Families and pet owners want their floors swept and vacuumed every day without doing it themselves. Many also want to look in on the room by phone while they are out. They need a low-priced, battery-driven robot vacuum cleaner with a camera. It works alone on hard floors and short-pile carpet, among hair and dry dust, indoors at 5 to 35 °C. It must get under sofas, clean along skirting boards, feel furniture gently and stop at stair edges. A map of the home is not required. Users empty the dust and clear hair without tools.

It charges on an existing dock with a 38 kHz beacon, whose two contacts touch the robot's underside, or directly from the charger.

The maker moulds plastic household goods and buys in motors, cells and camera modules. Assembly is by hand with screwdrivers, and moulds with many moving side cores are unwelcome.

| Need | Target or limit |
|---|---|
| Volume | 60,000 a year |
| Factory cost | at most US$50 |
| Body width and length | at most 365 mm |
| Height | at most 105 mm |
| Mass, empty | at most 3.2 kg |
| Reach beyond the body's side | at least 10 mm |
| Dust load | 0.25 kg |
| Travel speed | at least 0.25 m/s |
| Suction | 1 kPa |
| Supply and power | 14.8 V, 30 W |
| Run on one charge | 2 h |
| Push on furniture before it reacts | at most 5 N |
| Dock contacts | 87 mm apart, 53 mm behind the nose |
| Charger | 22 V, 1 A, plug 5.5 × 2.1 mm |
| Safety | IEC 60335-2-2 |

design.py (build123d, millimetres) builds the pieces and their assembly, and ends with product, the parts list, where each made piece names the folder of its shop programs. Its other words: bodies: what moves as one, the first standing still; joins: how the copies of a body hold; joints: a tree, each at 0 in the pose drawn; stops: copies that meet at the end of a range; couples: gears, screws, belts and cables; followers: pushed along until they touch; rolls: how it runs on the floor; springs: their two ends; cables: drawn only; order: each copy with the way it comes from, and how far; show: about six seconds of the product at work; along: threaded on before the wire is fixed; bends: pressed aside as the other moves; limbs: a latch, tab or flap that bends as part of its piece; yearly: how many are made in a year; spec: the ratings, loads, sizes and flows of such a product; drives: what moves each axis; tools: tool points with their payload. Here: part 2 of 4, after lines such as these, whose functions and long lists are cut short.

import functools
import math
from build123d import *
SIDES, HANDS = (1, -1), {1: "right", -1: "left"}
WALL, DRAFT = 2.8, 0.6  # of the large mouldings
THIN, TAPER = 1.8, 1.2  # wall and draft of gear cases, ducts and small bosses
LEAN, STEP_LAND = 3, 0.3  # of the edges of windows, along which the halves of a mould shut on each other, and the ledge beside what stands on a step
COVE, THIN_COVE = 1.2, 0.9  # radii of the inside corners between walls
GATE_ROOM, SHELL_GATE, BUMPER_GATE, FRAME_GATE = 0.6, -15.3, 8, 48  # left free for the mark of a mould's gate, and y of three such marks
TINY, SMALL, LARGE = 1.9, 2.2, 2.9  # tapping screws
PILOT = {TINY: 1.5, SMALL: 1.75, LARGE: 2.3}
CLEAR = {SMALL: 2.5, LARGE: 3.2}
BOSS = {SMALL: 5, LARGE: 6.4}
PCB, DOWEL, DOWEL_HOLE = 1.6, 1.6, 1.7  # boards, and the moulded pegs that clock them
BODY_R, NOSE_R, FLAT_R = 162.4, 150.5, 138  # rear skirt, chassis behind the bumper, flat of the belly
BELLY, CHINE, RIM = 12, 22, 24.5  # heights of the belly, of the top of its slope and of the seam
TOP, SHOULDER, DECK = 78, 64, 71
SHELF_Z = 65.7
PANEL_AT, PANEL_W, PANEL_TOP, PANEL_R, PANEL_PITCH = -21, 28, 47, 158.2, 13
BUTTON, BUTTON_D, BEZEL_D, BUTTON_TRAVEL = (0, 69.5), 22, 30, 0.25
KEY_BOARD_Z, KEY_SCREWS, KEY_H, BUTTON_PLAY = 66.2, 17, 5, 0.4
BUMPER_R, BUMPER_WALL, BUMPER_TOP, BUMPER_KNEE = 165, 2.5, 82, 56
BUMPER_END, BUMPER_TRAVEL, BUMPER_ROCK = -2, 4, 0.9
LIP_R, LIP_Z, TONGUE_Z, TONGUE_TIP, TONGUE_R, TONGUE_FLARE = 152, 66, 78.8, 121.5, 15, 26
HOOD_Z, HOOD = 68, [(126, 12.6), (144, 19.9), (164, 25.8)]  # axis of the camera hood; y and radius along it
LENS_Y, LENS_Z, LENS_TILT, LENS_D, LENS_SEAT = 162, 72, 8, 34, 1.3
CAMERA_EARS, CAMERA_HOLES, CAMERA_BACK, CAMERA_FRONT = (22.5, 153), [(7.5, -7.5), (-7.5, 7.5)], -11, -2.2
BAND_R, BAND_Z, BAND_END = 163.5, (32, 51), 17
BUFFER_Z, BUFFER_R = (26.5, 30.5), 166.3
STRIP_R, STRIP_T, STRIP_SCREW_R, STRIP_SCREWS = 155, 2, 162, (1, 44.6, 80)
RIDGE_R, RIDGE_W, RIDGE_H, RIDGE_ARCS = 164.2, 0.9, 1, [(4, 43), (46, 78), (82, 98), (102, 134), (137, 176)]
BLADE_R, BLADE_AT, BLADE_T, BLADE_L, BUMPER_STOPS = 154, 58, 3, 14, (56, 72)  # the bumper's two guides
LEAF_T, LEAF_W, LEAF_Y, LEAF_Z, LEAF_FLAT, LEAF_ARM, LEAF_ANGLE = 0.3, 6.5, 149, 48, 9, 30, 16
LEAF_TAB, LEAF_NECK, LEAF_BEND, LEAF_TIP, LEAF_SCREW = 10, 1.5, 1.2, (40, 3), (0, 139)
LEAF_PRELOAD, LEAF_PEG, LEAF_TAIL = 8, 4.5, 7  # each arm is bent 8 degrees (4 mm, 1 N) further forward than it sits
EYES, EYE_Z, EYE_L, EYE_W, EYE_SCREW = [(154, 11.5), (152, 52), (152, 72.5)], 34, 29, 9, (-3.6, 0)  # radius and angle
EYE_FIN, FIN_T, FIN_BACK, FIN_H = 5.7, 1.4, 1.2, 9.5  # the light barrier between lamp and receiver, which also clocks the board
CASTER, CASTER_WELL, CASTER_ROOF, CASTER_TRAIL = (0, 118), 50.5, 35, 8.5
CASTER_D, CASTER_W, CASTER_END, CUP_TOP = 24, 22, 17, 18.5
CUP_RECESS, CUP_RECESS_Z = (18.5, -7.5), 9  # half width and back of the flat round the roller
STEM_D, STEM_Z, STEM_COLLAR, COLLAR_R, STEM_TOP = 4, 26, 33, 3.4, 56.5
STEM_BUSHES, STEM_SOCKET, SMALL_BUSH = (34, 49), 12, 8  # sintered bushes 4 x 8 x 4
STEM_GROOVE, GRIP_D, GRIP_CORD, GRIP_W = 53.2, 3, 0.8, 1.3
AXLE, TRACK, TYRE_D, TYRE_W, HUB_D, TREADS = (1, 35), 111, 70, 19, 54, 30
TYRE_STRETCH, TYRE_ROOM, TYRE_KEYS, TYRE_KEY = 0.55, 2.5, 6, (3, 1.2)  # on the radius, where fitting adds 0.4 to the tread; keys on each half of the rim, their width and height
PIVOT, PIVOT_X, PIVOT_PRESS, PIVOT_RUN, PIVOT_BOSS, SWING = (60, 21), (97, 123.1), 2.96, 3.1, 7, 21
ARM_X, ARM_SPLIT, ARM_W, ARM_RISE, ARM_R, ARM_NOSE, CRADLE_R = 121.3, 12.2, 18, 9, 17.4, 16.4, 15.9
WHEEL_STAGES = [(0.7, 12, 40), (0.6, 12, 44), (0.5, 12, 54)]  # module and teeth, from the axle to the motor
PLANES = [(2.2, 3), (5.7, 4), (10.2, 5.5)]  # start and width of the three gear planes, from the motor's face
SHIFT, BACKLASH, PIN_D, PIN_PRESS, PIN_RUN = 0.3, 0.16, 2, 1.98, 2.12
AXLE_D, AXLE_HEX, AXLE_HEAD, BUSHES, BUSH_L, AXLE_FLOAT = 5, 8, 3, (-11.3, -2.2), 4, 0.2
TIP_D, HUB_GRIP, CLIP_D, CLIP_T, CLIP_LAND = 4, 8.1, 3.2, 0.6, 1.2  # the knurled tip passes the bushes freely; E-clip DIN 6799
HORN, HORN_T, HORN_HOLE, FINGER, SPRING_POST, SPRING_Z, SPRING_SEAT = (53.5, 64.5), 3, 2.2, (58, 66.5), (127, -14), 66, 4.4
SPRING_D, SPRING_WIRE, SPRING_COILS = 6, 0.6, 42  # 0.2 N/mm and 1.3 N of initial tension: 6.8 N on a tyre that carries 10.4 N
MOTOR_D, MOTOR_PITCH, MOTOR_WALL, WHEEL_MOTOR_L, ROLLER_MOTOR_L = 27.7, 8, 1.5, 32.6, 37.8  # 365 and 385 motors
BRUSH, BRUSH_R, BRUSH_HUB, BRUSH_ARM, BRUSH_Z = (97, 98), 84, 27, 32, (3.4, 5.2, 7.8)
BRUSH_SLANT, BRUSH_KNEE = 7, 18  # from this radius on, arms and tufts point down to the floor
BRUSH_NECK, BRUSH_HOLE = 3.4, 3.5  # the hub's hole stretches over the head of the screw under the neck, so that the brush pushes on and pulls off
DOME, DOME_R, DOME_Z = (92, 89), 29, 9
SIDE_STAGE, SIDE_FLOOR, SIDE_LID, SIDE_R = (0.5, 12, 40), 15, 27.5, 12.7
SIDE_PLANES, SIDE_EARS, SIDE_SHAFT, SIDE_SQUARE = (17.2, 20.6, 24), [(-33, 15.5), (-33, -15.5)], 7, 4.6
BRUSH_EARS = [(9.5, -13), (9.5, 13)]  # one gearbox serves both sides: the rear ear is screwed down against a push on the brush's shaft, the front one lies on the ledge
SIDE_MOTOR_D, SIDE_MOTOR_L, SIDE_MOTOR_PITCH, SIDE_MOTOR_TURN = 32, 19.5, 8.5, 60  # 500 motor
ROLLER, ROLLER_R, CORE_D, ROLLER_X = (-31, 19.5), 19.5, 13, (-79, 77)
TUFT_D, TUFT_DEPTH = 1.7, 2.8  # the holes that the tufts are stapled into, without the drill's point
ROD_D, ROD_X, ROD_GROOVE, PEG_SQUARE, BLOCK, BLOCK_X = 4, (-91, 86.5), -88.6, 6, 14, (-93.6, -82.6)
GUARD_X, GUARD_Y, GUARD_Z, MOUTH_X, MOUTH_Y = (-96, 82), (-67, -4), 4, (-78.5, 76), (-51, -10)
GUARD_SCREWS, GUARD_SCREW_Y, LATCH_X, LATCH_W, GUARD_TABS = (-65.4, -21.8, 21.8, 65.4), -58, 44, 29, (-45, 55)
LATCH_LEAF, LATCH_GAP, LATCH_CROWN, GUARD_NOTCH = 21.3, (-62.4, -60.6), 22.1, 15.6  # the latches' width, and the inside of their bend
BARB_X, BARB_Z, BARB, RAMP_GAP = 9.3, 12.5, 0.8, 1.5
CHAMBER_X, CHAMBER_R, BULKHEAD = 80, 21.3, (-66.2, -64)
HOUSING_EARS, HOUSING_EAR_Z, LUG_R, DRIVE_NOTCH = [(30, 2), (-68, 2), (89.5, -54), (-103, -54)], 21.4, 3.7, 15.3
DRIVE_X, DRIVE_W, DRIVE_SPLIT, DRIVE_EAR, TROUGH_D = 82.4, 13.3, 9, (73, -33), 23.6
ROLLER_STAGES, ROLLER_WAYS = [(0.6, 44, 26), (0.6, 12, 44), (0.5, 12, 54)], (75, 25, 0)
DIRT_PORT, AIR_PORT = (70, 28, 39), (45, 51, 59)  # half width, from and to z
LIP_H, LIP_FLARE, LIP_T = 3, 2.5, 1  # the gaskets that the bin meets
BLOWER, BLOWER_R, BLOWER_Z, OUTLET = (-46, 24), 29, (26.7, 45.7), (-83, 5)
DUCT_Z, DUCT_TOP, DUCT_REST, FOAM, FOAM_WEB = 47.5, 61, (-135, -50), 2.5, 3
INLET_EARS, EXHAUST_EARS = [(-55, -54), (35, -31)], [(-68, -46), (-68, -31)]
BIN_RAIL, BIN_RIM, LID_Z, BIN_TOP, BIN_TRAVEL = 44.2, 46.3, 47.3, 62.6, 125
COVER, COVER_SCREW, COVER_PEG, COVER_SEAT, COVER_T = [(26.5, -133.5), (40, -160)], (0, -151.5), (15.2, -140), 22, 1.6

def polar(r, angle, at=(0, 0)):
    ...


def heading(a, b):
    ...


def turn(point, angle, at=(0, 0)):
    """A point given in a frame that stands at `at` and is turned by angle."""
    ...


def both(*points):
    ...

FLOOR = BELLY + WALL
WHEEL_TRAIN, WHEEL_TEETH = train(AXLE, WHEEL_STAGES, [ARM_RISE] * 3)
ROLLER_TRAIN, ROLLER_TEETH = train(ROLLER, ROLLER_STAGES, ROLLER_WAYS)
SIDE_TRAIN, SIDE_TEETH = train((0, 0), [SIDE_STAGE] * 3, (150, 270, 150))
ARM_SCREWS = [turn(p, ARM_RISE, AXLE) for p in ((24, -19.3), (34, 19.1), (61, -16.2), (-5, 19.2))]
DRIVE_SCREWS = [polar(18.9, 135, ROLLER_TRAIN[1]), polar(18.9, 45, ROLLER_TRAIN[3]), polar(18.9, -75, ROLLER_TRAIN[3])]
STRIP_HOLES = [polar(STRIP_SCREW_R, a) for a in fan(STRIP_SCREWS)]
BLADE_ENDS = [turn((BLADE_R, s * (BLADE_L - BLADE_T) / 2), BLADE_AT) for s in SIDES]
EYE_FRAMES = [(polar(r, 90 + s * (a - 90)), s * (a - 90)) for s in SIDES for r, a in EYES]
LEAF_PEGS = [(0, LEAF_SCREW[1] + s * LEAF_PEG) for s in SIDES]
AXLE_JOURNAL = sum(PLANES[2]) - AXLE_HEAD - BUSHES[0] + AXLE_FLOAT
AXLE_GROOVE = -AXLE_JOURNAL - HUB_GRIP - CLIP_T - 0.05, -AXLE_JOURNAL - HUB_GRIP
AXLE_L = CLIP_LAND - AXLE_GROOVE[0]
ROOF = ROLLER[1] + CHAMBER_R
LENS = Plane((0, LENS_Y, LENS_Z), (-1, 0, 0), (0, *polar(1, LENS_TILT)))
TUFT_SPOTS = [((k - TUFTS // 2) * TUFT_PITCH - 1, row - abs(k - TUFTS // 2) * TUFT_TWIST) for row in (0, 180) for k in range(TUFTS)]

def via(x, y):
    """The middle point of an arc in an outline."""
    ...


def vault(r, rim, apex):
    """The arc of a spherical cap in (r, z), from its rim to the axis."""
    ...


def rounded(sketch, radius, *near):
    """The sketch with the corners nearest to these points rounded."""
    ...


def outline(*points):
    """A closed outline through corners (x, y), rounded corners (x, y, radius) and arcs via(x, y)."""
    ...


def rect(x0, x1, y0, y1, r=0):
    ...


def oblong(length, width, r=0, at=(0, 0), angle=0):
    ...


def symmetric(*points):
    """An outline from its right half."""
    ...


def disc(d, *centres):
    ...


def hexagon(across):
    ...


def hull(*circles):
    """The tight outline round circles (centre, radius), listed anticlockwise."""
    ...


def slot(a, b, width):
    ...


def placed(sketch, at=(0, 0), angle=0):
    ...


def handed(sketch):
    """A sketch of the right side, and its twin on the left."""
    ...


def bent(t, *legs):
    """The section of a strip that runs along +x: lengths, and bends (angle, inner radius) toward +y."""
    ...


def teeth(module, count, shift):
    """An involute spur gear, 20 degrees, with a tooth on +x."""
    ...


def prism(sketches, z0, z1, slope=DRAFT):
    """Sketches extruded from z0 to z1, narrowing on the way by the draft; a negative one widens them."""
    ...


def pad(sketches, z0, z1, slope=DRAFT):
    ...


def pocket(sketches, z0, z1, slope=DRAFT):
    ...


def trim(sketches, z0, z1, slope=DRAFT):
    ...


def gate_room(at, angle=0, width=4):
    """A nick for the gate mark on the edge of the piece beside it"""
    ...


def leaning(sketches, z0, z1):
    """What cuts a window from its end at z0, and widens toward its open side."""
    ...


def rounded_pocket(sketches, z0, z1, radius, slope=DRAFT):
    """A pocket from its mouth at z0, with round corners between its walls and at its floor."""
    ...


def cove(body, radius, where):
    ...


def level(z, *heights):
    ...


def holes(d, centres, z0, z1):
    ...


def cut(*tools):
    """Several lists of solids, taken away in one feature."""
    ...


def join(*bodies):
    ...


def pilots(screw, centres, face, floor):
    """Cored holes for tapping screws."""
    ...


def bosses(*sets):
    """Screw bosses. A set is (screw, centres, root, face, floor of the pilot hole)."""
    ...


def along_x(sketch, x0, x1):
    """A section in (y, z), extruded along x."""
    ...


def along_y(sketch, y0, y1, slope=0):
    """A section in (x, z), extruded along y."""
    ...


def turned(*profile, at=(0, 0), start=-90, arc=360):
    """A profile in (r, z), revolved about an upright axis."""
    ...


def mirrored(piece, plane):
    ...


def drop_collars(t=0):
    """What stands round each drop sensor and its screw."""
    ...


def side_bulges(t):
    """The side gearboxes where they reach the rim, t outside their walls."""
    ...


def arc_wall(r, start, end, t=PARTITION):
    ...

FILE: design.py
def make_button_ring():
    bore, sleeve = BUTTON_D / 2 + 0.2, BUTTON_D / 2 + 2
    with BuildPart() as ring:
        add(turned((bore, DECK), (sleeve - 0.1, DECK), (sleeve, TOP), (BEZEL_D / 2, TOP), (BEZEL_D / 2, TOP + 0.5), via(sleeve + 0.6, TOP + 1.7), (bore + 0.6, TOP + 2.1), (bore + 0.1, TOP + 1.7)))
    return ring.part


def make_button():
    r, stem, flange = BUTTON_D / 2, KEY_BOARD_Z + PCB + KEY_H, DECK - BUTTON_PLAY
    with BuildPart() as cap:
        add(turned(*vault(r - 0.7, TOP + 2.2, TOP + 2.6)[::-1], (r - 0.1, TOP + 1.6), (r, flange), (r + 1.6, flange), (r + 1.6, flange - 1.2), (r - 1.4, flange - 1.2), (r - 1.6, TOP + 0.7), (1.6, TOP + 0.7), (1.5, stem), (0, stem)))
    return cap.part


def make_switch_panel():
    high = PANEL_TOP - RIM
    frame = lambda t, r: symmetric((PANEL_W / 2 - t + high * math.tan(math.radians(LEAN)), t - high / 2, r), (PANEL_W / 2 - t, high / 2 - t, r))  # fills its notch
    with BuildPart() as panel:
        pad(oblong(PANEL_W + 7, high, 0.5), -1.6, 0, 0)
        pad(frame(0.05, 0.4), 0, 3, 0)
        pocket(frame(1.3, 1), 0, 4, -1)
        pocket([oblong(8.5, 13.5, 0, (PANEL_PITCH / 2, 0)), disc(8.2, (-PANEL_PITCH / 2, 0))], -2, 1, 0)  # rocker switch 15 x 10.5, socket M8
    return panel.part


# Bumper

def bumper_opening(t):
    """The bumper's inner edge from above, with its tongue; t inside the wall."""
    tip = 0, TONGUE_TIP + TONGUE_R
    root = polar(TONGUE_R - t, -TONGUE_FLARE, tip)
    tongue = disc(2 * (TONGUE_R - t), tip) + symmetric(root, polar(45, 90 - TONGUE_FLARE, root))
    shape = disc(2 * (LIP_R + t)) - tongue + symmetric((LIP_R - 4 + t, 18.5), (LIP_R + 8 + t, -10))
    shape = rounded(shape, 9 + t, *both((23 - t, LIP_R - 2 + t)))
    return rounded(shape, 25 - t, *both((LIP_R + t, 10)))


def bumper_wall(t):
    """The bumper's outer face as a full body, t inside."""
    r = BUMPER_R - t
    top = [(r - 3.9, BUMPER_TOP, 3.5), (0, BUMPER_TOP)] if t == 0 else [(r - 3.3, BUMPER_TOP - 2.2), (0, BUMPER_TOP - 2.2)]
    return turned((0, CHINE - t), (r + 0.01 * t, CHINE - t), (r - 0.4, BUMPER_KNEE), via(r - 1.35, 69), *top)

def bumper_corners():
    """What rounds the bumper's ends, seen from above."""
    r, y = BUMPER_R, BUMPER_END
    return handed(outline((r - 1.9, y - 0.5), via(r - 0.6, y + 3), (r + 0.3, y + 9), (r + 5, y + 9), (r + 5, y - 0.5)))


def bumper_ends(t):
    """What lies behind the bumper's ends, which sweep down from the top."""
    y = BUMPER_END + t
    knee = polar(41, 90 - LEAN, (y, CHINE - 1))  # the end leans
    foot = [(-170, CHINE - 1), (y, CHINE - 1), knee] if t == 0 else [(-170, LIP_Z), (y + 2.9, LIP_Z)]
    return along_x(outline(*foot, via(y + 8, 75.2 - 0.7 * t), (y + 28, BUMPER_TOP + 0.7 - t), (y + 28, 95), (-170, 95)), -170, 170)


def under_tongue():
    """The gap in the bumper's lip, up to the tongue."""
    return leaning(rect(-31, 31, 115, 170) & disc(2 * LIP_R + 8), TONGUE_Z, LIP_Z - 1)


def camera_hood(t):
    """The hood over the camera, t inside its wall."""
    (y0, r0), (y1, r1), (y2, r2) = HOOD
    with BuildPart() as hood:
        revolve(outline((0, y0), (r0 - t, y0), via(r1 - t, y1), (r2 - t, y2), (0, y2)).moved(Location((0, 0, HOOD_Z))), Axis((0, 0, HOOD_Z), (0, -1, 0)), 180)
        trim(rect(-40, 40, 100, 170), TONGUE_Z - 3 - t / 2, 100, 0)
        split(bisect_by=LENS.offset(-1.5 * t), keep=Keep.BOTTOM)
        trim(disc(2 * (LENS_Y + 0.3 - 1.5 * t)), TONGUE_Z - 3 - t / 2, 100, 3)
    return hood.part


def lens_seat():
    r = LENS_D / 2 + 0.15
    return turned((0, -4.5), (r - 3.2, -4.5), (r - 2.6, -LENS_SEAT), (r, -LENS_SEAT), (r + 1.2, 5.5), (0, 5.5)).moved(LENS.location)


def eye_openings():
    """Openings behind the dark band, three at the right and three at the left from the side forward. A bar in each carries the fin's light barrier on to the band."""
    z, openings = (EYE_Z + PCB, EYE_Z + PCB + 9), []
    for k, (_, angle) in enumerate(EYE_FRAMES):
        spans = [[turn((x, math.sqrt(BAND_R ** 2 - x * x)), angle) for x in span] for span in ((-EYE_L / 2, EYE_FIN - 1), (EYE_FIN + 1, EYE_L / 2 - 1))]
        if k % len(EYES):
            openings += [[o for (x0, y), (x1, _) in spans for o in along_y(rect(x0, x1, *z), y - 20, y + 20)]]
        else:
            openings += [[o for (x, y0), (_, y1) in spans for o in along_x(rect(y0, y1, *z), 0.95 * x, 1.1 * x)]]
    return openings


def ridges(t):
    """The ridges that hold the strip against a knock; with t, their grooves under the bumper's wall."""
    return [arc_wall(RIDGE_R + t, a - t, b + t, RIDGE_W + 2 * t) for a, b in RIDGE_ARCS]


@functools.cache
def make_bumper():
    with BuildPart() as top:
        pad(disc(380) - bumper_opening(0), LIP_Z - 2, BUMPER_TOP)
        fillet(top.faces().sort_by(Axis.Z)[-1].inner_wires()[0].edges().filter_by(lambda e: e.center().Y > 0), 1.8)
        pad(disc(370), CHINE - 1, LIP_Z - 1, 0)
    with BuildPart() as seat:
        pad(rect(-19.5, 19.5, 140, 170), 95, BAND_Z[1] + 2)
        split(bisect_by=LENS.offset(-3.4), keep=Keep.TOP)
    with BuildPart() as hollow:
        add(bumper_wall(BUMPER_WALL))
        pocket(bumper_opening(2), LIP_Z, 95, -DRAFT)
        fillet(hollow.edges().group_by(Axis.Z)[-1], COVE)
        add(bumper_ends(2.2), mode=Mode.SUBTRACT)
        add(camera_hood(2.2))
        add(under_tongue())
        add(seat.part, mode=Mode.SUBTRACT)
    with BuildPart() as bumper:
        add(bumper_wall(0))
        add(top.part, mode=Mode.INTERSECT)
        add(camera_hood(0))
        add(bumper_ends(0), mode=Mode.SUBTRACT)
        pocket(bumper_corners(), CHINE, BUMPER_TOP, -DRAFT)
        add(hollow.part, mode=Mode.SUBTRACT)
        inside = bumper_wall(1.2) - bumper_ends(1) - bumper_ends(0)
        add([s & inside for s in prism(disc(4.3, *STRIP_HOLES), CHINE, BUMPER_TOP - 2, -0.5)])  # screw columns
        cut(pilots(SMALL, STRIP_HOLES, CHINE, CHINE + 9))
        pocket(ridges(0.1), CHINE, CHINE + RIDGE_H + 0.1, 0)
        pad(handed(slot(*BLADE_ENDS, BLADE_T + 0.3)), BUMPER_TOP - 2, SHELF_Z - 4)
        bosses((SMALL, both(CAMERA_EARS), BUMPER_TOP - 1.9, LENS_Z, BUMPER_TOP - 3))
        add(lens_seat(), mode=Mode.SUBTRACT)
        pocket(rect(-170, 170, BAND_END, 170) - disc(2 * BAND_R), *BAND_Z, 0)
        cut(*eye_openings())
    return bumper.part


BAND_ARC = 90 - math.degrees(math.asin((BAND_END + 0.4) / BAND_R))


def make_sensor_band():
    z0, z1 = BAND_Z[0] + 0.5, BAND_Z[1] - 0.15  # the lower seam takes the gate mark
    with BuildPart() as band:
        add(turned((BAND_R, z0), (BAND_R + 1.3, z0), (BAND_R + 1.3, z1), (BAND_R, z1), start=-BAND_ARC / 2 + 0.03, arc=BAND_ARC - 0.06))
    return band.part


def make_buffer_strip():
    z0, z1 = BUFFER_Z
    face = lambda z: (BUMPER_R - 0.4 * (z - CHINE) / (BUMPER_KNEE - CHINE), z)
    with BuildPart() as strip:
        add(turned(face(z0), (BUFFER_R, z0, 0.8), (BUFFER_R, z1, 0.8), face(z1), start=90 - BAND_ARC, arc=2 * BAND_ARC))
    return strip.part


def make_bumper_strip():
    passed = [s for shape in drop_collars(0.9) + side_bulges(WALL + 1.3) for y in (0, BUMPER_TRAVEL / 2, BUMPER_TRAVEL) for s in [placed(shape, (0, y))]]
    with BuildPart() as strip:
        band = (disc(2 * BUMPER_R) & rect(-170, 170, BUMPER_END, 170)) - disc(2 * STRIP_R)
        pad(rounded(band, 4.5, *both((STRIP_R, BUMPER_END))) - passed - bumper_corners(), CHINE - STRIP_T, CHINE, 0)
        holes(CLEAR[SMALL], STRIP_HOLES, CHINE - 3, CHINE + 1)
        pad(ridges(0), CHINE, CHINE + RIDGE_H, 0)
        pocket(oblong(5.6, 5.2, 0, (BUMPER_R, BUMPER_GATE)), CHINE - GATE_ROOM, CHINE + 1, 0)  # room for the bumper's gate mark
        pocket(rect(-0.3, 0.3, 150, 170), CHINE - 3, CHINE - STRIP_T + 0.3, 0)  # centre mark
    return strip.part


def make_lens_cover():
    r = LENS_D / 2
    with BuildPart() as cover:
        add(turned(*vault(r, -0.1, 2.1)[::-1], (r, -LENS_SEAT), (r - 3, -LENS_SEAT), *vault(r - 3, -0.9, 0.6)))
        pocket(rect(-r, r, -r - 1, 0.35 - r), -LENS_SEAT, 1, 0)  # a flat for the gate mark
    return cover.part


def make_camera_bracket():
    x, y = CAMERA_EARS
    ear = outline((12, y + 2.5), (12, y - 1.2), (14, y - 2.6), (x + 3.2, y - 2.6), (x + 3.2, y + 2.5)) - hull(((x, y), CLEAR[SMALL] / 2), ((x, y - 6), CLEAR[SMALL] / 2 + 0.2))
    with BuildPart() as bracket:
        pad(oblong(25, 22, 3.5), -8.6, -7, 0)
        pad(handed(rect(10.6, 12.5, -4, 5)), -6, -11.5, 0)
        add([s.moved(LENS.location.inverse()) for s in prism(handed(ear), LENS_Z - 2, LENS_Z, 0)])
        pad(disc(4.8, *CAMERA_HOLES), -8.6, CAMERA_BACK, 2)
        pad(disc(4.8, *CAMERA_HOLES), -7, -5.5, 2)
        holes(PILOT[SMALL], CAMERA_HOLES, -12, -5)
        holes(13.3, [(0, 0)], -12, -5)
    return bracket.part


def make_camera_seal():
    with BuildPart() as seal:
        pad(disc(13) - disc(7), 0, 3.5, 0)
    return seal.part


def make_bumper_leaf():
    reach = LEAF_Y - LEAF_SCREW[1] - LEAF_T - LEAF_BEND
    arm = bent(LEAF_T, LEAF_FLAT, (-LEAF_ANGLE, LEAF_BEND), LEAF_ARM, (LEAF_TIP[0], LEAF_BEND), LEAF_TIP[1])
    with BuildPart() as leaf:  # as the bumper holds it; free, its arms stand LEAF_PRELOAD further forward
        add(along_y(arm + arm.mirror(Plane.YZ), -LEAF_W / 2, LEAF_W / 2))
        add(along_x(bent(LEAF_T, LEAF_W / 2 + LEAF_NECK, (90, LEAF_BEND), reach + LEAF_TAIL), -LEAF_TAB / 2, LEAF_TAB / 2))
        cut(along_y([disc(d, (0, LEAF_Y - y)) for d, (_, y) in zip((CLEAR[SMALL], DOWEL_HOLE, DOWEL_HOLE), (LEAF_SCREW, *LEAF_PEGS))], 0, 10))
    return leaf.part


# Gears and their cases

def wheel_teeth(stage):
    return teeth(stage[0], stage[2], -SHIFT)


def pinion_teeth(stage):
    return teeth(stage[0], stage[1], SHIFT)


def ears(screws, centres):
    """Lugs from a gear case out to its screws."""
    return [slot(p, polar(3.5, heading(p, min(centres, key=lambda c: math.dist(c, p))), p), BOSS[SMALL]) for p in screws]


def case_walls(shape, lugs, screws, seam):
    """A gear case from its floor on z = 0 to its seam, with a lap and tapped lugs."""
    pad(shape(0), seam, 0, TAPER)
    pad(lugs, seam, seam - 5.5, TAPER)
    pad(shape(1.2), seam, seam + 1.2, 0)
    pocket(shape(2.1), seam + 1.2, THIN, TAPER)
    cut(pilots(SMALL, screws, seam, seam - 6))


def cover_walls(shape, lugs, screws, seam, top):
    pad(shape(0), seam, top, TAPER)
    pad(lugs, seam, seam + 2, 0)
    pocket(shape(2.1), seam, top - THIN, TAPER)
    pocket(shape(1.1), seam, seam + 1.3, 0)
    holes(CLEAR[SMALL], screws, seam - 1, seam + 3)


def motor_seat(at, across):
    screws = [polar(s * MOTOR_PITCH, across, at) for s in SIDES]
    holes(10.1, [at], -1, THIN + 1)
    holes(2.8, screws, -1, THIN + 1)
    holes(5.2, screws, MOTOR_WALL, THIN + 0.1)


def make_pinion(shaft=2.3):
    with BuildPart() as gear:
        pad(pinion_teeth(WHEEL_STAGES[2]), 0, 3.5, 0)
        holes(shaft - 0.04, [(0, 0)], 0, 4)
    return gear.part


def make_side_pinion():
    return make_pinion(2)


def cluster(wheel, width, pinion, end):
    """A wheel from z = 0 with a cored web, and its pinion out to z = end."""
    rim, hub = wheel[0] * (wheel[2] / 2 - 1.55) - 1.7, 5.5 if pinion else 4.3
    with BuildPart() as gear:
        pad(disc(2 * rim) - disc(2 * hub), width / 2 - 0.8, width / 2 + 0.8, 0)
        pad(disc(2 * hub) - disc(PIN_RUN), 0, width, 0)
        join(prism(wheel_teeth(wheel) - disc(2 * rim), 0, width, 0), prism(pinion_teeth(pinion) - disc(PIN_RUN), width * (end > 0), end, 0) if pinion else [])
    return gear.part


def make_first_gear():
    return cluster(WHEEL_STAGES[2], PLANES[0][1], WHEEL_STAGES[1], sum(PLANES[1]) + 0.2 - PLANES[0][0])


def make_second_gear():
    return cluster(WHEEL_STAGES[1], PLANES[1][1], WHEEL_STAGES[0], sum(PLANES[2]) + 0.1 - PLANES[1][0])


def make_idler_gear():
    return cluster(ROLLER_STAGES[1], PLANES[1][1], None, 0)


def make_side_gear():
    return cluster(SIDE_STAGE, 3, SIDE_STAGE, SIDE_PLANES[0] - SIDE_PLANES[1])


def make_axle_gear():
    start, width = PLANES[2]
    with BuildPart() as gear:
        pad(disc(12.6), 0, width, 0)
        pad(disc(22), width / 2 - 0.9, width / 2 + 0.9, 0)
        pad(disc(8.4), 0, THIN + 0.2 - start, TAPER)
        pocket(hexagon(AXLE_HEX + 0.1), width - AXLE_HEAD, width, 0)
        holes(AXLE_D + 0.05, [(0, 0)], 0, width)
        pocket(disc(AXLE_D + 0.05), 0, -10, -TAPER)
        pad(wheel_teeth(WHEEL_STAGES[0]) - disc(22), 0, width, 0)
    return gear.part


# Wheel modules: x and y of an arm's pieces are the robot's y and z, and z runs outward from the motor's face

def arm_outline(t):
    return hull((AXLE, ARM_R - t), (WHEEL_TRAIN[3], ARM_NOSE - t))


@functools.cache
def horn_plan(t):
    motor = WHEEL_TRAIN[3]
    return hull((polar(12, 130, motor), 2 + t), (polar(12, 55, motor), 3 + t), (FINGER, 2.6 + t), (HORN, 3.2 + t))


def web_plan(t):
    """The web from the motor's cradle to the pivot."""
    motor = WHEEL_TRAIN[3]
    return slot(PIVOT, polar(CRADLE_R - 2, heading(motor, PIVOT), motor), 3.4 + 2 * t)


def arm_steps():
    """The room from the horn and from the pivot to the seam of the case; it widens on the way."""
    return leaning(horn_plan(STEP_LAND), HORN_T, ARM_SPLIT) + leaning(disc(PIVOT_BOSS + 2 * STEP_LAND, PIVOT) + web_plan(STEP_LAND), PIVOT_X[1] - ARM_X, ARM_SPLIT)


def make_right_arm_case(drilled=True):
    axle, second, first, motor = WHEEL_TRAIN
    inner, outer = (x - ARM_X for x in PIVOT_X)
    horn, web = horn_plan(0), web_plan(0)
    with BuildPart() as case:
        pad(horn, HORN_T, 0, 0)  # takes the spring
        pad(web, outer, -14, TAPER)
        add([step & prism(arm_outline(-0.4), THIN, ARM_SPLIT, TAPER)[0] for step in arm_steps()])  # their feet on the wall
        pad(ears(ARM_SCREWS[:1], WHEEL_TRAIN), ARM_SPLIT, 0, TAPER)  # the lug under the arm runs across the whole case
        case_walls(arm_outline, ears(ARM_SCREWS, WHEEL_TRAIN), ARM_SCREWS, ARM_SPLIT)
        cove(case, THIN_COVE, lambda x, y, z: level(z, THIN) and arm_outline(1).faces()[0].is_inside((x, y, 0)))
        cut(pilots(SMALL, ARM_SCREWS[:1], ARM_SPLIT, THIN))
        pad(disc(2 * CRADLE_R, motor), 0, -14)
        pocket(disc(MOTOR_D + 0.2, motor), 0, -15, -DRAFT)
        cove(case, THIN_COVE, lambda x, y, z: level(z, 0) and math.dist((x, y), motor) < CRADLE_R - 1)
        pocket(oblong(10, 16, 0, polar(-14, ARM_RISE, motor), ARM_RISE), 0, -15, -DRAFT)  # the cradle is open toward the tyre
        pad(disc(PIVOT_BOSS, PIVOT), outer, inner)
        pocket(disc(2.95, PIVOT), outer, inner, 0.8)
        if drilled:
            holes(PIVOT_RUN, [PIVOT], inner, outer)
        pad(disc(3.2, FINGER), 0, -9.5, TAPER)  # works the lift switch
        holes(HORN_HOLE, [HORN], -1, 4)
        pad(disc(13.2, axle), 0, BUSHES[0], TAPER)
        cove(case, THIN_COVE, lambda x, y, z: level(z, 0) and math.dist((x, y), axle) < ARM_R / 2)
        pocket(disc(AXLE_D + 1.5, axle), THIN, BUSHES[0], TAPER)
        for mouth, way in ((BUSHES[0], 1), (BUSHES[1] + BUSH_L, -1)):  # seats of the bushes, with a lead-in
            holes(8.92, [axle], mouth, mouth + way * BUSH_L)
            pocket(disc(8.92, axle), mouth + way * 1.2, mouth, -10)
        pad(disc(4.8, second), 1, PLANES[1][0] - 0.2, 2)
        pad(disc(4.6, first), 1, PLANES[0][0] - 0.2, 0)
        holes(PIN_PRESS, [second, first], 0, 8)
        motor_seat(motor, ARM_RISE + 90)
    return case.part


@functools.cache
def make_right_arm_cover():
    axle, second, first, motor = WHEEL_TRAIN
    with BuildPart() as cover:
        cover_walls(arm_outline, ears(ARM_SCREWS, WHEEL_TRAIN), ARM_SCREWS, ARM_SPLIT, ARM_W)
        pad(disc(5.2, first), ARM_W - 1, sum(PLANES[1]) + 0.4, 2)
        pad(disc(5, second), ARM_W - 1, sum(PLANES[2]) + 0.3, 0)
        pocket(disc(15, axle), ARM_W - THIN, ARM_W - THIN + 0.4, 30)  # room for the gate mark on the axle gear's hub
        pad(disc(4, axle), ARM_W - 1, sum(PLANES[2]) + 0.2, 0)  # thrust pad of the axle
        holes(PIN_D + 0.04, [first, second], 5, ARM_W)
    return cover.part


def make_left_arm_case(drilled=True):
    return mirrored(make_right_arm_case(drilled), Plane.XY)


def make_left_arm_cover():
    return mirrored(make_right_arm_cover(), Plane.XY)


def axle_shank(grooved=True):
    """The axle in (r, z) from its tip to its head."""
    r, tip, root, (low, high) = AXLE_D / 2 - 0.02, TIP_D / 2, CLIP_D / 2, AXLE_GROOVE
    groove = [(tip, low), (root, low), (root, high), (tip, high)] * grooved
    return [(0, -AXLE_L), (tip - 0.4, -AXLE_L), (tip, 0.4 - AXLE_L), *groove, (tip, -AXLE_JOURNAL), (r, -AXLE_JOURNAL), (r, 0)]


def make_axle():
    with BuildPart() as axle:  # knurled between its groove and its shoulder, which stops the hub
        add(turned(*axle_shank(), (0, 0)))
        pad(hexagon(AXLE_HEX), 0, AXLE_HEAD, 0)
    return axle.part


def tyre_keys(side):
    """The keys on one half of the hub's rim; those of the other half lie between them."""
    (width, high), r = TYRE_KEY, HUB_D / 2
    return [placed(rect(r - 1, r + high, -width / 2, width / 2), angle=(k + (side > 0) / 2) * 360 / TYRE_KEYS) for k in range(TYRE_KEYS)]


def make_wheel_hub():
    r, half = HUB_D / 2, TYRE_W / 2 - 0.2
    nose = HUB_GRIP - half
    with BuildPart() as hub:
        add(turned((0, -half), (4.8, -half), (5, 1 - half, THIN_COVE), (r - 2.1, 1 - half, THIN_COVE), (r - 2, -half), (r - 0.15, -half), (r, 0), (r - 0.15, half), (r - 1.8, half),
                   (r - 2.1, 3 - half, THIN_COVE), (4.8, 3 - half, THIN_COVE), (4.7, nose), (0, nose)))
        pad([placed(rect(4, r - 1.5, -0.65, 0.65), angle=a) for a in range(0, 360, 60)], 2 - half, nose - 0.8)
        join(*(prism(tyre_keys(s), 0, s * half) for s in SIDES))
        holes(TIP_D - 0.06, [(0, 0)], -half, nose)
    return hub.part


def make_tyre():
    r, bore, half, pitch = TYRE_D / 2, HUB_D / 2 - TYRE_STRETCH, TYRE_W / 2, 360 / TREADS
    groove = outline((r - 1.6, -0.9), (r + 1, -1.5), (r + 1, 1.5), (r - 1.6, 0.9))
    with BuildPart() as tyre:
        add(turned((bore, -half), (r - 0.8, -half), (r - 0.1, 1 - half), (r, 0), (r - 0.1, half - 1), (r - 0.8, half), (bore, half)))
        for s in SIDES:  # two staggered rows of blocks beside a centre rib
            pocket([placed(groove, angle=(k + 0.25 * s) * pitch) for k in range(TREADS)], s * 0.9, s * (half + 1), 0)
            pocket(tyre_keys(s), 0, s * (half + 1), 0)
    return tyre.part


def coil(outer, wire, length):
    # the sleeve that a spring fills from end to end, hooks included
    with BuildPart() as spring:
        pad(disc(outer) - disc(outer - 2 * wire), 0, length, 0)
    return spring.part


def spring_ends(side):
    """Where the hooks of the suspension spring bear: in the hole of the arm's horn, and behind the post."""
    return Vector(side * (ARM_X + 1.5), HORN[0] - HORN_HOLE / 2, HORN[1]), Vector(side * SPRING_POST[0], SPRING_POST[1] - SPRING_SEAT / 2, SPRING_Z)


def make_wheel_spring():
    a, b = spring_ends(1)
    return coil(SPRING_D, SPRING_WIRE, (b - a).length)


# Caster

def roller_plan(t):
    y, r, end, half = CASTER_TRAIL, CASTER_D / 2 + t, CASTER_END / 2 + t, CASTER_W / 2 + t
    return outline((half, y - end), (half, y + end), via(0, y + r), (-half, y + end), (-half, y - end), via(0, y - r))


def recess_plan(t):
    x, y = CUP_RECESS[0] + t, CUP_RECESS[1] - t
    return outline((x, 30), (-x, 30), (-x, y + 6.5, 9 + t), via(0, y), (x, y + 6.5, 9 + t))


def make_caster_cup():
    r, z = CASTER_WELL / 2 - 1.1, CASTER_D / 2
    bowl = lambda t, top: turned((0, 6 + t), (12, 6 + t), via(19.8 - 0.6 * t, 9.3 + 0.8 * t), (r - t, 17), (r - t, top), (0, top))
    with BuildPart() as cup:
        add(bowl(0, CUP_TOP))
        add(bowl(THIN, 20), mode=Mode.SUBTRACT)
        inside = bowl(0.9, 30)
        add([s & inside for s in (*prism(roller_plan(2.3), 5, STEM_Z + 0.5), *prism(oblong(2 * r, 6.4, 0, (0, CASTER_TRAIL)), 5, z + 3.4), *prism(rect(-15, 15, 16, r), 5, 18),
                                     *prism(recess_plan(THIN), 5, CUP_RECESS_Z + THIN))])
        pocket(recess_plan(0), CUP_RECESS_Z, 5, -3)
        rounded_pocket(roller_plan(0.8), 5, STEM_Z - 1.3, THIN_COVE)
        pocket(oblong(CASTER_W + 9, 3.8, 0, (0, CASTER_TRAIL)), 5, z + 1.8)
        pad(disc(STEM_D + 4), STEM_Z, STEM_COLLAR)
        cove(cup, THIN_COVE, lambda x, y, z: level(z, STEM_Z + 0.5) or level(z, CUP_RECESS_Z + THIN) and y < CASTER_TRAIL / 2)
        cove(cup, THIN_COVE, lambda x, y, z: y < CUP_RECESS[1] + 1 and z < CUP_RECESS_Z - 0.5)
        holes(STEM_D - 0.1, [(0, 0)], STEM_Z, STEM_COLLAR)
        add(along_x(disc(PIVOT_PRESS, (CASTER_TRAIL, z)), -r, r), mode=Mode.SUBTRACT)
    return cup.part


def make_caster_roller():
    r, end, half = CASTER_D / 2, CASTER_END / 2, CASTER_W / 2
    belly = (r - (r - end) / 4, half / 2)
    with BuildPart() as roller:  # one half; two are welded face to face
        add(turned((1.58, 0), (3.2, 0), (3.35, half - 2), (end - 1, half - 2), via(belly[0] - 2, belly[1] - 0.6), (r - 2, 0), (r, 0), via(*belly), (end, half), (1.58, half)))
    return roller.part


def make_caster_stem():
    r, root, low, high = STEM_D / 2 - 0.02, GRIP_D / 2, STEM_GROOVE, STEM_GROOVE + GRIP_W
    with BuildPart() as stem:  # knurled foot, groove for an O-ring 3 x 0.8
        add(turned((0, STEM_Z + 0.5), (r - 0.3, STEM_Z + 0.5), (r, STEM_Z + 0.8), (r, STEM_COLLAR), (COLLAR_R, STEM_COLLAR), (COLLAR_R, STEM_COLLAR + 1), (r, STEM_COLLAR + 1),
                   (r, low), (root, low), (root, high), (r, high), (r, STEM_TOP - 0.3), (r - 0.3, STEM_TOP), (0, STEM_TOP)))
    return stem.part


# Side brushes

def side_outline(t):
    out, last, first, motor = SIDE_TRAIN
    return hull((out, SIDE_R - t), (last, SIDE_R - t), (motor, 15 - t), (first, SIDE_R - t))


def side_lugs():
    return [slot(p, polar(5, heading(p, shaft), p), BOSS[SMALL] + 0.6) for pair, shaft in ((SIDE_EARS, SIDE_TRAIN[3]), (BRUSH_EARS, SIDE_TRAIN[0])) for p in pair]


def make_side_case():
    out, last, first, motor = SIDE_TRAIN
    with BuildPart() as case:
        pad(side_outline(0), SIDE_LID, SIDE_FLOOR)
        pad(side_lugs(), SIDE_LID, SIDE_LID - 3, TAPER)
        pocket(side_outline(THIN), SIDE_LID, SIDE_FLOOR + THIN)
        pad(disc(11), SIDE_PLANES[0] - 0.2, DOME_Z, TAPER)
        pad(disc(4.6, first), SIDE_FLOOR + 1, SIDE_PLANES[1] - 0.2, 2)
        pad(disc(4.4, last), SIDE_FLOOR + 1, SIDE_PLANES[0] - 0.2, 0)
        pocket(disc(SIDE_SHAFT + 0.16), SIDE_PLANES[0], DOME_Z, TAPER)
        holes(PIN_PRESS, [first, last], 0, SIDE_LID)
        holes(CLEAR[SMALL], SIDE_EARS + BRUSH_EARS, 0, SIDE_LID)
    return case.part


def make_side_lid():
    out, last, first, motor = SIDE_TRAIN
    with BuildPart() as lid:
        pad([side_outline(0), *side_lugs()], SIDE_LID, SIDE_LID + THIN, 0)
        pad((side_outline(THIN + 0.1) - side_outline(THIN + 1.1)) & rect(-40, motor[0] - 2, -20, 20), SIDE_LID, SIDE_LID - 1.2, 0)  # lap
        pad(disc(4.4, last), SIDE_LID, SIDE_PLANES[2] - 0.2)
        pad(disc(4.4, first), SIDE_LID, SIDE_LID - 0.3, 0)
        holes(PIN_D + 0.04, [first, last], 0, 40)
        holes(3.15, [out], 0, 40)
        holes(6.5, [motor], SIDE_LID - 1, 40)
        screws = [polar(s * SIDE_MOTOR_PITCH, SIDE_MOTOR_TURN, motor) for s in SIDES]
        holes(2.8, screws, 0, 40)
        holes(5.2, screws, SIDE_LID - 0.1, SIDE_LID + THIN - MOTOR_WALL)
        holes(CLEAR[SMALL], SIDE_EARS + BRUSH_EARS, 0, 40)
    return lid.part


def make_brush_gear():
    z = SIDE_PLANES[0]
    with BuildPart() as gear:
        pad(disc(SIDE_SHAFT), z, BRUSH_Z[2], TAPER)
        pad(oblong(SIDE_SQUARE, SIDE_SQUARE, 0.4), BRUSH_Z[2], BRUSH_Z[1] + 0.1, 0)  # drives the brush, so that its screw carries no torque
        pad(disc(BRUSH_NECK), BRUSH_Z[1] + 0.1, BRUSH_Z[1] - 1, TAPER)  # seat of the screw's head
        pad(disc(4), z + 3, SIDE_LID - 0.2)
        pad(disc(3), SIDE_LID - 0.2, SIDE_LID + 1.6, 0)
        pad(wheel_teeth(SIDE_STAGE), z, z + 3, 0)
        cut(pilots(SMALL, [(0, 0)], BRUSH_Z[1] - 1, z - 1))
    return gear.part


def make_brush_tuft():
    def strands(r, z, pitch, d):
        return disc(d, *((k * pitch, z) for k in range(-2, 3))).moved(Plane.YZ.offset(r).location)
    root = strands(BRUSH_ARM + 2, BRUSH_Z[1], 0.8, 1.7).rotate(Axis((BRUSH_KNEE, 0, BRUSH_Z[1]), (0, 1, 0)), BRUSH_SLANT)
    with BuildPart() as tuft:  # as the floor holds it up; free, it runs on straight, and its tip lies 3 below the floor
        extrude(root, -12)
        loft([root, strands(BRUSH_R, 0.8, 1.2, 1.5)], ruled=True)
    return tuft.part


def make_brush_hub():
    (low, middle, top), r = BRUSH_Z, BRUSH_HUB / 2
    arm = outline((-3.3, middle), (-2.9, low), (2.9, low), (3.3, middle), (2.9, 2 * middle - low), (-2.9, 2 * middle - low))
    droop = lambda x: max(0, x - BRUSH_KNEE) * math.tan(math.radians(BRUSH_SLANT))
    sections = [arm.moved(Plane((x, 0, -droop(x)), (0, 1, 0), (1, 0, 0)).location) for x in (r - 2, BRUSH_KNEE, BRUSH_ARM)]
    with BuildPart() as hub:
        add(turned((0, low - 0.4), (r - 2.2, low - 0.4), via(r - 0.6, low + 0.4), (r, middle), (r - 0.2, top), (0, top)))
        for angle in (0, 120, 240):
            loft([section.rotate(Axis.Z, angle) for section in sections], ruled=True)
        pocket(disc(2 * r - 4.4) - disc(14), top, middle, 0)
        pocket(oblong(SIDE_SQUARE + 0.1, SIDE_SQUARE + 0.1, 0.3), middle + 0.1, top, 0)
        pocket(disc(7.4), low - 0.4, middle - 1, 25)
        holes(BRUSH_HOLE, [(0, 0)], 0, top)
        add([make_brush_tuft().rotate(Axis.Z, a) for a in (0, 120, 240)], mode=Mode.SUBTRACT)
    return hub.part


def make_felt_washer():
    with BuildPart() as washer:
        pad(disc(13.4) - disc(SIDE_SHAFT - 0.3), 0, 1, 0)
    return washer.part


# Roller, its housing, drive and guard

def make_roller_rod():
    with BuildPart() as rod:
        pad(disc(ROD_D - 0.04), ROD_X[0], ROLLER_X[0] - 1, 0)
        pad(disc(ROD_D), ROLLER_X[0] - 1, ROD_X[1], 0)
        pocket(disc(2 * ROD_D) - disc(GRIP_D), ROD_GROOVE, ROD_GROOVE + GRIP_W, 0)  # for an O-ring 3 x 0.8, which keeps the bearing block on
    return rod.part


def tuft_place(z, angle):
    """The foot of a tuft in the roller's own frame."""
    return Plane((*polar(CORE_D / 2 - TUFT_DEPTH, angle), z), (0, 0, 1), (*polar(1, angle), 0)).location


def make_roller_core(drilled=True):
    (a, b), r = ROLLER_X, CORE_D / 2
    with BuildPart() as core:
        add(turned((0, a), (12, a + 0.3), (12, a + 1.7), (r, a + 2), (r, b - 4.2), (12.5, b - 4), (12.5, b - 1), (5, b - 0.8), (4.8, b + 0.6), (0, b + 0.8), start=0))  # with hair guards
        pad(oblong(PEG_SQUARE, PEG_SQUARE, angle=45), b, ROD_X[1] - 4, 0)
        holes(ROD_D, [(0, 0)], a - 1, ROD_X[1])
        if drilled:
            hole = turned((0, -0.3 * TUFT_D), (TUFT_D / 2, 0), (TUFT_D / 2, 4), (0, 4))
            add([hole.moved(tuft_place(*spot)) for spot in TUFT_SPOTS], mode=Mode.SUBTRACT)
    return core.part


def make_roller_tuft():
    r, length = TUFT_D / 2 + 0.15, ROLLER_R - 0.15 - CORE_D / 2 + TUFT_DEPTH
    with BuildPart() as tuft:  # its foot is squeezed in the hole; free of the floor it is 1 longer
        add(turned((0, 0), (r, 0), (r, TUFT_DEPTH + 0.2), (2.1, length), (0, length)))
    return tuft.part

def make_bearing_block():
    length = BLOCK_X[1] - BLOCK_X[0]
    with BuildPart() as block:
        pad(oblong(BLOCK, BLOCK, 4.5), length, 0)
        holes(SMALL_BUSH - 0.08, [(0, 0)], length - BUSH_L, length)
        pocket(disc(7.4), length, ROD_X[0] - 0.5 - BLOCK_X[0])
    return block.part


def chamber(t):
    """The roller's chamber and the throat behind it; t outside."""
    y, r = ROLLER[0], CHAMBER_R + t
    back = (BULKHEAD[0], BULKHEAD[0]) if t else (BULKHEAD[1], BULKHEAD[1] - 0.3)
    section = outline((y + r + 0.1, FLOOR), polar(r, 2, ROLLER), via(*polar(r, 45, ROLLER)), (y, ROOF + t), (back[0], ROOF + t), (back[1], FLOOR))
    return along_x(section, -90, 90)[0] & prism(rect(-CHAMBER_X - t, CHAMBER_X + t, -80, 0), FLOOR, BIN_TOP)[0]


def shaft_notch(width, x0, x1):
    y, r = ROLLER[0], width / 2
    return along_x(outline((y + r + 0.35, FLOOR - 1), polar(r, LEAN, ROLLER), via(*polar(r, 90, ROLLER)), polar(r, 180 - LEAN, ROLLER), (y - r - 0.35, FLOOR - 1)), x0, x1)


def port(size, t=0):
    half, z0, z1 = size
    return rect(-half - t, half + t, z0 - t, z1 + t, 2 + t)


def bulkhead_openings(start=BULKHEAD[0] - 1):
    catches = [rect(x - 2.2, x + 2.2, BARB_Z - 0.1, BARB_Z + 3.7) for x, _ in both(*((LATCH_X + s * BARB_X, 0) for s in SIDES))]
    return along_y([port(DIRT_PORT, LIP_T), port(AIR_PORT, LIP_T), *catches], start, BULKHEAD[1] + 0.2)


def housing_roots():
    """Where the lugs of the roller housing leave its walls."""
    return [(x, ROLLER[0] + CHAMBER_R + 2.3) for x, _ in HOUSING_EARS[:2]] + [(CHAMBER_X + 2.2, HOUSING_EARS[2][1]), (GUARD_X[0], HOUSING_EARS[3][1])]


def under_lugs():
    """The room under the lugs of the roller housing; it widens toward the floor."""
    return leaning([slot(root, ear, 2 * (LUG_R + STEP_LAND)) for root, ear in zip(housing_roots(), HOUSING_EARS)], HOUSING_EAR_Z, FLOOR)


def make_roller_housing():
    y, block_top, end = ROLLER[0], ROLLER[1] + BLOCK / 2 + 0.1, GUARD_X[0]
    with BuildPart() as housing:
        add(chamber(2.2))
        pad(rect(end, -CHAMBER_X, BULKHEAD[0] + 0.3, y + CHAMBER_R + 1.5), FLOOR, block_top + 2)
        wall = outline((BULKHEAD[0], ROOF + 1), (BULKHEAD[1], ROOF + 1), (BULKHEAD[1] - 0.22, BIN_TOP), (BULKHEAD[0], BIN_TOP))
        add(along_x(wall, -60, 60)[0] & prism(rect(-AIR_PORT[0] - 6, AIR_PORT[0] + 6, -80, 0), ROOF, TOP)[0])
        flange = rect(end + 1, CHAMBER_X + 2, y + CHAMBER_R + 0.8, -1.6) - [oblong(12, 18, 0, (x, -1.3)) for x in GUARD_TABS] - [oblong(10.4, 18, 0, (x, -1.3)) for x, _ in HOUSING_EARS[:2]]
        pad(flange, FLOOR, FLOOR + THIN, 0)
        foot = along_x(outline((-1.2, FLOOR), (0.2, FLOOR), (0.5, HOUSING_EAR_Z), (-1.2, HOUSING_EAR_Z)), -2 * LUG_R, 2 * LUG_R)[0]
        for ear, root, room in zip(HOUSING_EARS, housing_roots(), under_lugs()):
            reach, place = math.dist(ear, root), Location((*root, 0), heading(root, ear) - 90)
            lug = prism(outline((LUG_R, -1.2), (LUG_R, reach), via(0, reach + LUG_R), (-LUG_R, reach), (-LUG_R, -1.2)), HOUSING_EAR_Z, HOUSING_EAR_Z + 2, 0)[0]
            add([foot.moved(place) & room, lug.moved(place)])
        holes(CLEAR[LARGE], HOUSING_EARS, HOUSING_EAR_Z - 1, HOUSING_EAR_Z + 3)
        bosses((SMALL, [*INLET_EARS, *EXHAUST_EARS, DRIVE_EAR], ROOF + 1, DUCT_Z, ROOF + 1.1))
        cove(housing, THIN_COVE, lambda x, y, z: level(z, FLOOR + THIN, block_top + 2, ROOF + 2.2) and y > BULKHEAD[1] - 0.5)
        add(chamber(0), mode=Mode.SUBTRACT)
        cove(housing, COVE, lambda x, y, z: abs(x) < CHAMBER_X and (level(z, ROOF) or abs(x) > CHAMBER_X - 0.5))
        pad(handed(rect(LATCH_X - 14, LATCH_X + 14, BULKHEAD[0], BULKHEAD[1] - 0.3)), FLOOR, BARB_Z - 1.7)  # keepers of the guard's latches
        rooms = [(y - BLOCK / 2 - 0.25, y + BLOCK / 2 + 0.25), (BULKHEAD[1], y - BLOCK / 2 - 1.8), (y + BLOCK / 2 + 1.8, y + CHAMBER_R - 0.3)]
        seat, *others = (rect(BLOCK_X[0] - 0.3, BLOCK_X[1] + 0.4, *room) for room in rooms)
        pocket(seat, FLOOR, block_top)
        pocket(gate_room((BLOCK_X[0] - 0.1, y), 0, 3), FLOOR, ROLLER[1] + 2)
        rounded_pocket(others, FLOOR, block_top, THIN_COVE)
        add([*shaft_notch(ROD_D + 2, BLOCK_X[1], -CHAMBER_X + 1), *shaft_notch(DRIVE_NOTCH, CHAMBER_X - 1, CHAMBER_X + 3), *bulkhead_openings()], mode=Mode.SUBTRACT)
    return housing.part


def drive_outline(t):
    roller, idler, first, motor = ROLLER_TRAIN
    return hull((roller, 11.3 - t), (idler, 16.3 - t)) + hull((idler, 16.5 - t), (motor, ARM_NOSE - t), (first, 16.6 - t))


def make_drive_case():
    roller, idler, first, motor = ROLLER_TRAIN
    x, y = DRIVE_EAR
    with BuildPart() as case:
        case_walls(drive_outline, ears(DRIVE_SCREWS, ROLLER_TRAIN), DRIVE_SCREWS, DRIVE_SPLIT)
        pad(disc(15, roller), 0, -3.9, TAPER)
        pad(disc(14.2, roller), 1, PLANES[1][0] - 0.2, TAPER)
        pocket(disc(11.16, roller), PLANES[1][0], -5, TAPER)
        pad(disc(4.8, idler), 1, PLANES[1][0] - 0.2, 2)
        pad(disc(4.6, first), 1, PLANES[0][0] - 0.2, 0)
        holes(PIN_PRESS, [idler, first], 0, 8)
        motor_seat(motor, 90)
        pad(rect(y - 4, y + 4, DUCT_Z - 0.1, DUCT_Z + 2.1), 0, x - DRIVE_X - 3.5)  # foot on the housing
        add(along_y(slot((y, x - DRIVE_X), (y, -20), CLEAR[SMALL]), DUCT_Z - 1, DUCT_Z + 3), mode=Mode.SUBTRACT)
    return case.part


def make_drive_cover():
    roller, idler, first, motor = ROLLER_TRAIN
    with BuildPart() as cover:
        cover_walls(drive_outline, ears(DRIVE_SCREWS, ROLLER_TRAIN), DRIVE_SCREWS, DRIVE_SPLIT, DRIVE_W)
        pad(disc(5, first), DRIVE_W - 1, sum(PLANES[1]) + 0.4, 0)
        pad([disc(5, idler), disc(6.4, roller)], DRIVE_W - 1, sum(PLANES[1]) + 0.2, 0)
        holes(PIN_D + 0.04, [first, idler], 5, 12.1)
        holes(3.15, [roller], 5, DRIVE_W)
    return cover.part


def make_roller_gear():
    module, _, count = ROLLER_STAGES[0]
    width = PLANES[1][1]
    with BuildPart() as gear:
        pad(teeth(module, count, SHIFT), 0, width, 0)
        pad(disc(11), 0, -10, TAPER)
        pad(disc(3), width, width + 3.2, 0)
        pocket(oblong(PEG_SQUARE + 0.35, PEG_SQUARE + 0.35, angle=45), -10, 1)
    return gear.part


def guard_body(t):
    (x0, x1), (y0, y1) = GUARD_X, GUARD_Y
    section = outline((y1 - 0.2 - t, FLOOR + t), (y1 - 1.4 - t, 10.8 + 0.6 * t), (y1 - 10 - 0.4 * t, GUARD_Z + t, 8), (y0 + 6.5 + 0.4 * t, GUARD_Z + t, 4 - t), (y0 + 0.1 + t, 10 + 0.4 * t), (y0 + t, FLOOR + t))
    return along_x(section, x0 - 1, x1 + 1)[0] & prism(rect(x0 + t, x1 - t, y0 - 1, y1 + 1, 4), FLOOR + t, 0, 1)[0]


def latch_sides(x):
    """The room that a latch of the guard stands in; it widens toward its root."""
    return leaning(oblong(LATCH_LEAF, 20, 0, (x, LATCH_GAP[0])), RIM, 0)[0]


def latch_window(x):
    """The upper part of the window round a latch, over a slope from the guard's floor to its rim."""
    y, z = GUARD_Y[0], GUARD_Z + THIN - 0.4
    slope = outline((y + 10, z), (y + 7.1, z), (y - 4, FLOOR + 1), (y + 10, FLOOR + 1))
    return along_x(slope, x - LATCH_W, x + LATCH_W)[0] & leaning(oblong(LATCH_W, 11.4, 0, (x, -64.8)), GUARD_Z, FLOOR + 1)[0]


def make_roller_guard():
    screws, (y0, y1) = [(x, GUARD_SCREW_Y) for x in GUARD_SCREWS], GUARD_Y
    spring = outline((-58.8, GUARD_Z), (-59.3, 22.5), (-60.1, 23.5), (-62.9, 23.5), (-63.6, 22.5), (-63.8, 9), (-62.6, 9), *((y, LATCH_CROWN, 0.7) for y in LATCH_GAP), (-60.4, GUARD_Z))
    tip = BULKHEAD[1] - 0.3 - BARB
    barb = outline((-63, 9), (-63.9, 9), (-64, BARB_Z), (tip, BARB_Z), (tip, BARB_Z + 0.5), (-63.6, BARB_Z + 3.2), (-63, BARB_Z + 3.2))
    with BuildPart() as hollow:
        add(guard_body(THIN))
        fillet(hollow.edges().filter_by(lambda edge: (edge @ 0.5).Z < FLOOR + 1), THIN_COVE)
    with BuildPart() as guard:
        add(guard_body(0))
        add(hollow.part, mode=Mode.SUBTRACT)
        pocket(rect(*MOUTH_X, *MOUTH_Y, 0.8), 0, BELLY, 0)
        add(along_x(disc(GUARD_NOTCH, ROLLER), CHAMBER_X - 2, CHAMBER_X + 3), mode=Mode.SUBTRACT)
        for x in (-LATCH_X, LATCH_X):
            pocket(oblong(LATCH_W, 11.4, 0, (x, -64.8)), 0, FLOOR + 1)
            cut([latch_window(x)])
            add(along_x(spring, x - 13, x + 13)[0] & latch_sides(x))
            add([b for s in SIDES for b in along_x(barb, x + s * BARB_X - 1.5, x + s * BARB_X + 1.5)])
            pad(rect(x - 7.3, x + 7.3, -66.3, -63), 9, 10.5, 0)  # finger tab
        tab = outline((y1 - 1.9, FLOOR - 0.5), (y1 - 0.1, FLOOR - 0.5), (y1 + 0.2, FLOOR + 0.1), (y1 + 2, FLOOR + 0.1), (y1 + 2, FLOOR + 1.5), (y1 - 0.6, FLOOR + 1.5), (y1 - 1.9, FLOOR + 0.6))
        add([t for x in GUARD_TABS for t in along_x(tab, x - 5, x + 5)])
        pad(oblong(8, THIN, 0, (sum(BLOCK_X) / 2, ROLLER[0])), GUARD_Z + 1, ROLLER[1] - BLOCK / 2 - 0.1)  # holds the bearing block up
        pad(disc(6.8, *screws), GUARD_Z + 1.2, GUARD_Z + 3.7, 0)
        holes(4.6, screws, 0, GUARD_Z + 2)
        holes(CLEAR[SMALL], screws, 0, BELLY)
    return guard.part


SCRAPER_TIP = (MOUTH_Y[0] + 4, 0.8), (MOUTH_Y[0] + 5, 1.3)


def make_scraper():
    y, z = MOUTH_Y[0], GUARD_Z + THIN
    with BuildPart() as scraper:
        add(along_x(outline((y - 7, z), (y + 0.3, z), *SCRAPER_TIP, (y + 1, z + 1.3), (y - 7, z + 1.3)), MOUTH_X[0] + 0.9, MOUTH_X[1] - 0.9))
        holes(7, [(x, GUARD_SCREW_Y) for x in GUARD_SCREWS], z - 1, z + 2)
    return scraper.part


def under_ramp():
    """The underside of the scraper clamp, from its top down to its foot."""
    return [(BULKHEAD[1] + RAMP_GAP, DIRT_PORT[1] - 2), (MOUTH_Y[0] - 3, 21.3, 1.4), (MOUTH_Y[0] - 1.2, GUARD_Z + THIN + 1.1)]


def make_scraper_clamp():
    y, foot, sill, screws = MOUTH_Y[0], GUARD_Z + THIN + 1.1, DIRT_PORT[1] - 0.2, [(x, GUARD_SCREW_Y) for x in GUARD_SCREWS]
    ramp = [(y + 0.5, foot), (y - 1.4, 22.5, 3), (BULKHEAD[1] + RAMP_GAP, sill)]
    with BuildPart() as clamp:  # also the ramp up to the bin
        add(along_x(outline(*ramp, *under_ramp()), -CHAMBER_X, CHAMBER_X))
        trim(rect(0.9 - CHAMBER_X, CHAMBER_X - 0.9, -80, 0), foot, BIN_RIM)
        under = along_x(outline((y - 0.4, foot), (y - 2.2, 21.9), (BULKHEAD[1] + 1.8, sill - 0.9), (BULKHEAD[1] + 1.8, foot)), -CHAMBER_X, CHAMBER_X)[0]
        add([s & under for s in prism([disc(BOSS[SMALL] + 0.5, p) + oblong(2, 6, 0, (p[0], p[1] + 4)) for p in screws], sill, GUARD_Z + 3.7, TAPER)])
        cut(pilots(SMALL, screws, GUARD_Z + 3.7, 22.5))
    return clamp.part


# Air ducts

def inlet_plan(t):
    half, y = AIR_PORT[0] + 3.2 - t, BULKHEAD[1] + 1.5 - 3 * t
    corner = half, -56 - 0.5 * t
    tangent = heading(BLOWER, corner) + math.degrees(math.acos((21 - t) / math.dist(BLOWER, corner)))
    return outline((half, y), corner, polar(21 - t, tangent, BLOWER), via(*polar(21 - t, 120, BLOWER)), polar(21 - t, 192, BLOWER), (-half, -56), (-half, y))


def exhaust_plan(t):
    x, y = OUTLET
    shape = outline((x + 10 - t, y + 11 - t, 4), (x - 10.5 + t, y + 11 - t, 4), (x - 10.5 + t, -41 - t, 3 + t), (-127 - t / 3, -41 - t), (-143 - t / 3, -27 - t), (-170, -27 - t),
                    (-170, -75 + 1.1 * t), (-130 - t / 5, -61 + t), (x + 10 - t, -61 + t, 18 - t))
    return shape & disc(2 * (BODY_R - 3.8 + 3 * t))


def duct(shape, screws, root, opening):
    with BuildPart() as tray:
        pad(shape(0), DUCT_Z, DUCT_TOP)
        pocket(shape(THIN), DUCT_Z + 1.6, DUCT_TOP, -DRAFT)
        cove(tray, THIN_COVE, lambda x, y, z: level(z, DUCT_Z + 1.6))
        pad([slot(p, (p[0] + r, p[1]), 6) for p, r in zip(screws, root)], DUCT_Z, DUCT_Z + 1.6, 0)
        pocket(opening, DUCT_Z, DUCT_Z + 2, 0)
        holes(CLEAR[SMALL], screws, DUCT_Z, DUCT_Z + 2)
    return tray.part


def duct_lid(shape, rear):
    with BuildPart() as lid:
        pad(shape(0), DUCT_TOP, BIN_TOP, 0)
        pad((shape(THIN) - shape(THIN + 1.1)) & rect(-140, 60, rear, 60), DUCT_TOP, DUCT_TOP - 1, 0)  # locates it for welding
    return lid.part


def make_inlet_duct():
    return duct(inlet_plan, INLET_EARS, (6, -9), disc(28, BLOWER))


def make_inlet_lid():
    return duct_lid(inlet_plan, -56)


def make_exhaust_duct():
    return duct(exhaust_plan, EXHAUST_EARS, (-6, -6), oblong(14, 15, 2, OUTLET))


def make_exhaust_lid():
    return duct_lid(exhaust_plan, -62)


def gasket(outer, inner):
    with BuildPart() as foam:
        pad(outer - inner, 0, FOAM, 0)
    return foam.part


def lip_gasket(size):
    """A collar in a port of the bulkhead, and a thin lip that flares toward the bin, where the suction presses it on. It is drawn free; 40 Shore A."""
    flare = lambda root, tip: loft([port(size, root), port(size, tip).moved(Pos(Z=LIP_H))], ruled=True, mode=Mode.PRIVATE)
    with BuildPart() as rubber:
        pad(port(size, LIP_T) - port(size), 0, BULKHEAD[0] - BULKHEAD[1] + 0.2, 0)
        add(flare(LIP_T, LIP_FLARE + LIP_T) - flare(0, LIP_FLARE))
    return rubber.part


def make_dirt_gasket():
    return lip_gasket(DIRT_PORT)


def make_air_gasket():
    return lip_gasket(AIR_PORT)


def make_duct_gasket():
    return gasket(port(AIR_PORT, FOAM_WEB), port(AIR_PORT))


def make_ramp_gasket():
    with BuildPart() as foam:
        pad(rect(0.4 - CHAMBER_X, CHAMBER_X - 0.4, DIRT_PORT[1] - 3.5, DIRT_PORT[1]), 0, FOAM, 0)
    return foam.part


def make_blower_gasket():
    return gasket(disc(38), disc(28))


def make_outlet_gasket():
    return gasket(oblong(14 + 2 * FOAM_WEB, 15 + 2 * FOAM_WEB, 5), oblong(14, 15, 2))


# Dust bin

def cover_plan(t):
    (x0, y0), (x1, y1) = COVER
    shape = symmetric((x0 + t, y0 + t, 4 + t), (x1 + t + 2.5, y1 - 5)) & disc(2 * (t - y1))
    return rounded(shape, 2 + t, *both((x1, y1 + 4)))


def tower_plan(x, y, t):
    return rect(-x, x, -170, y) & disc(2 * (BODY_R - 0.1 - t))
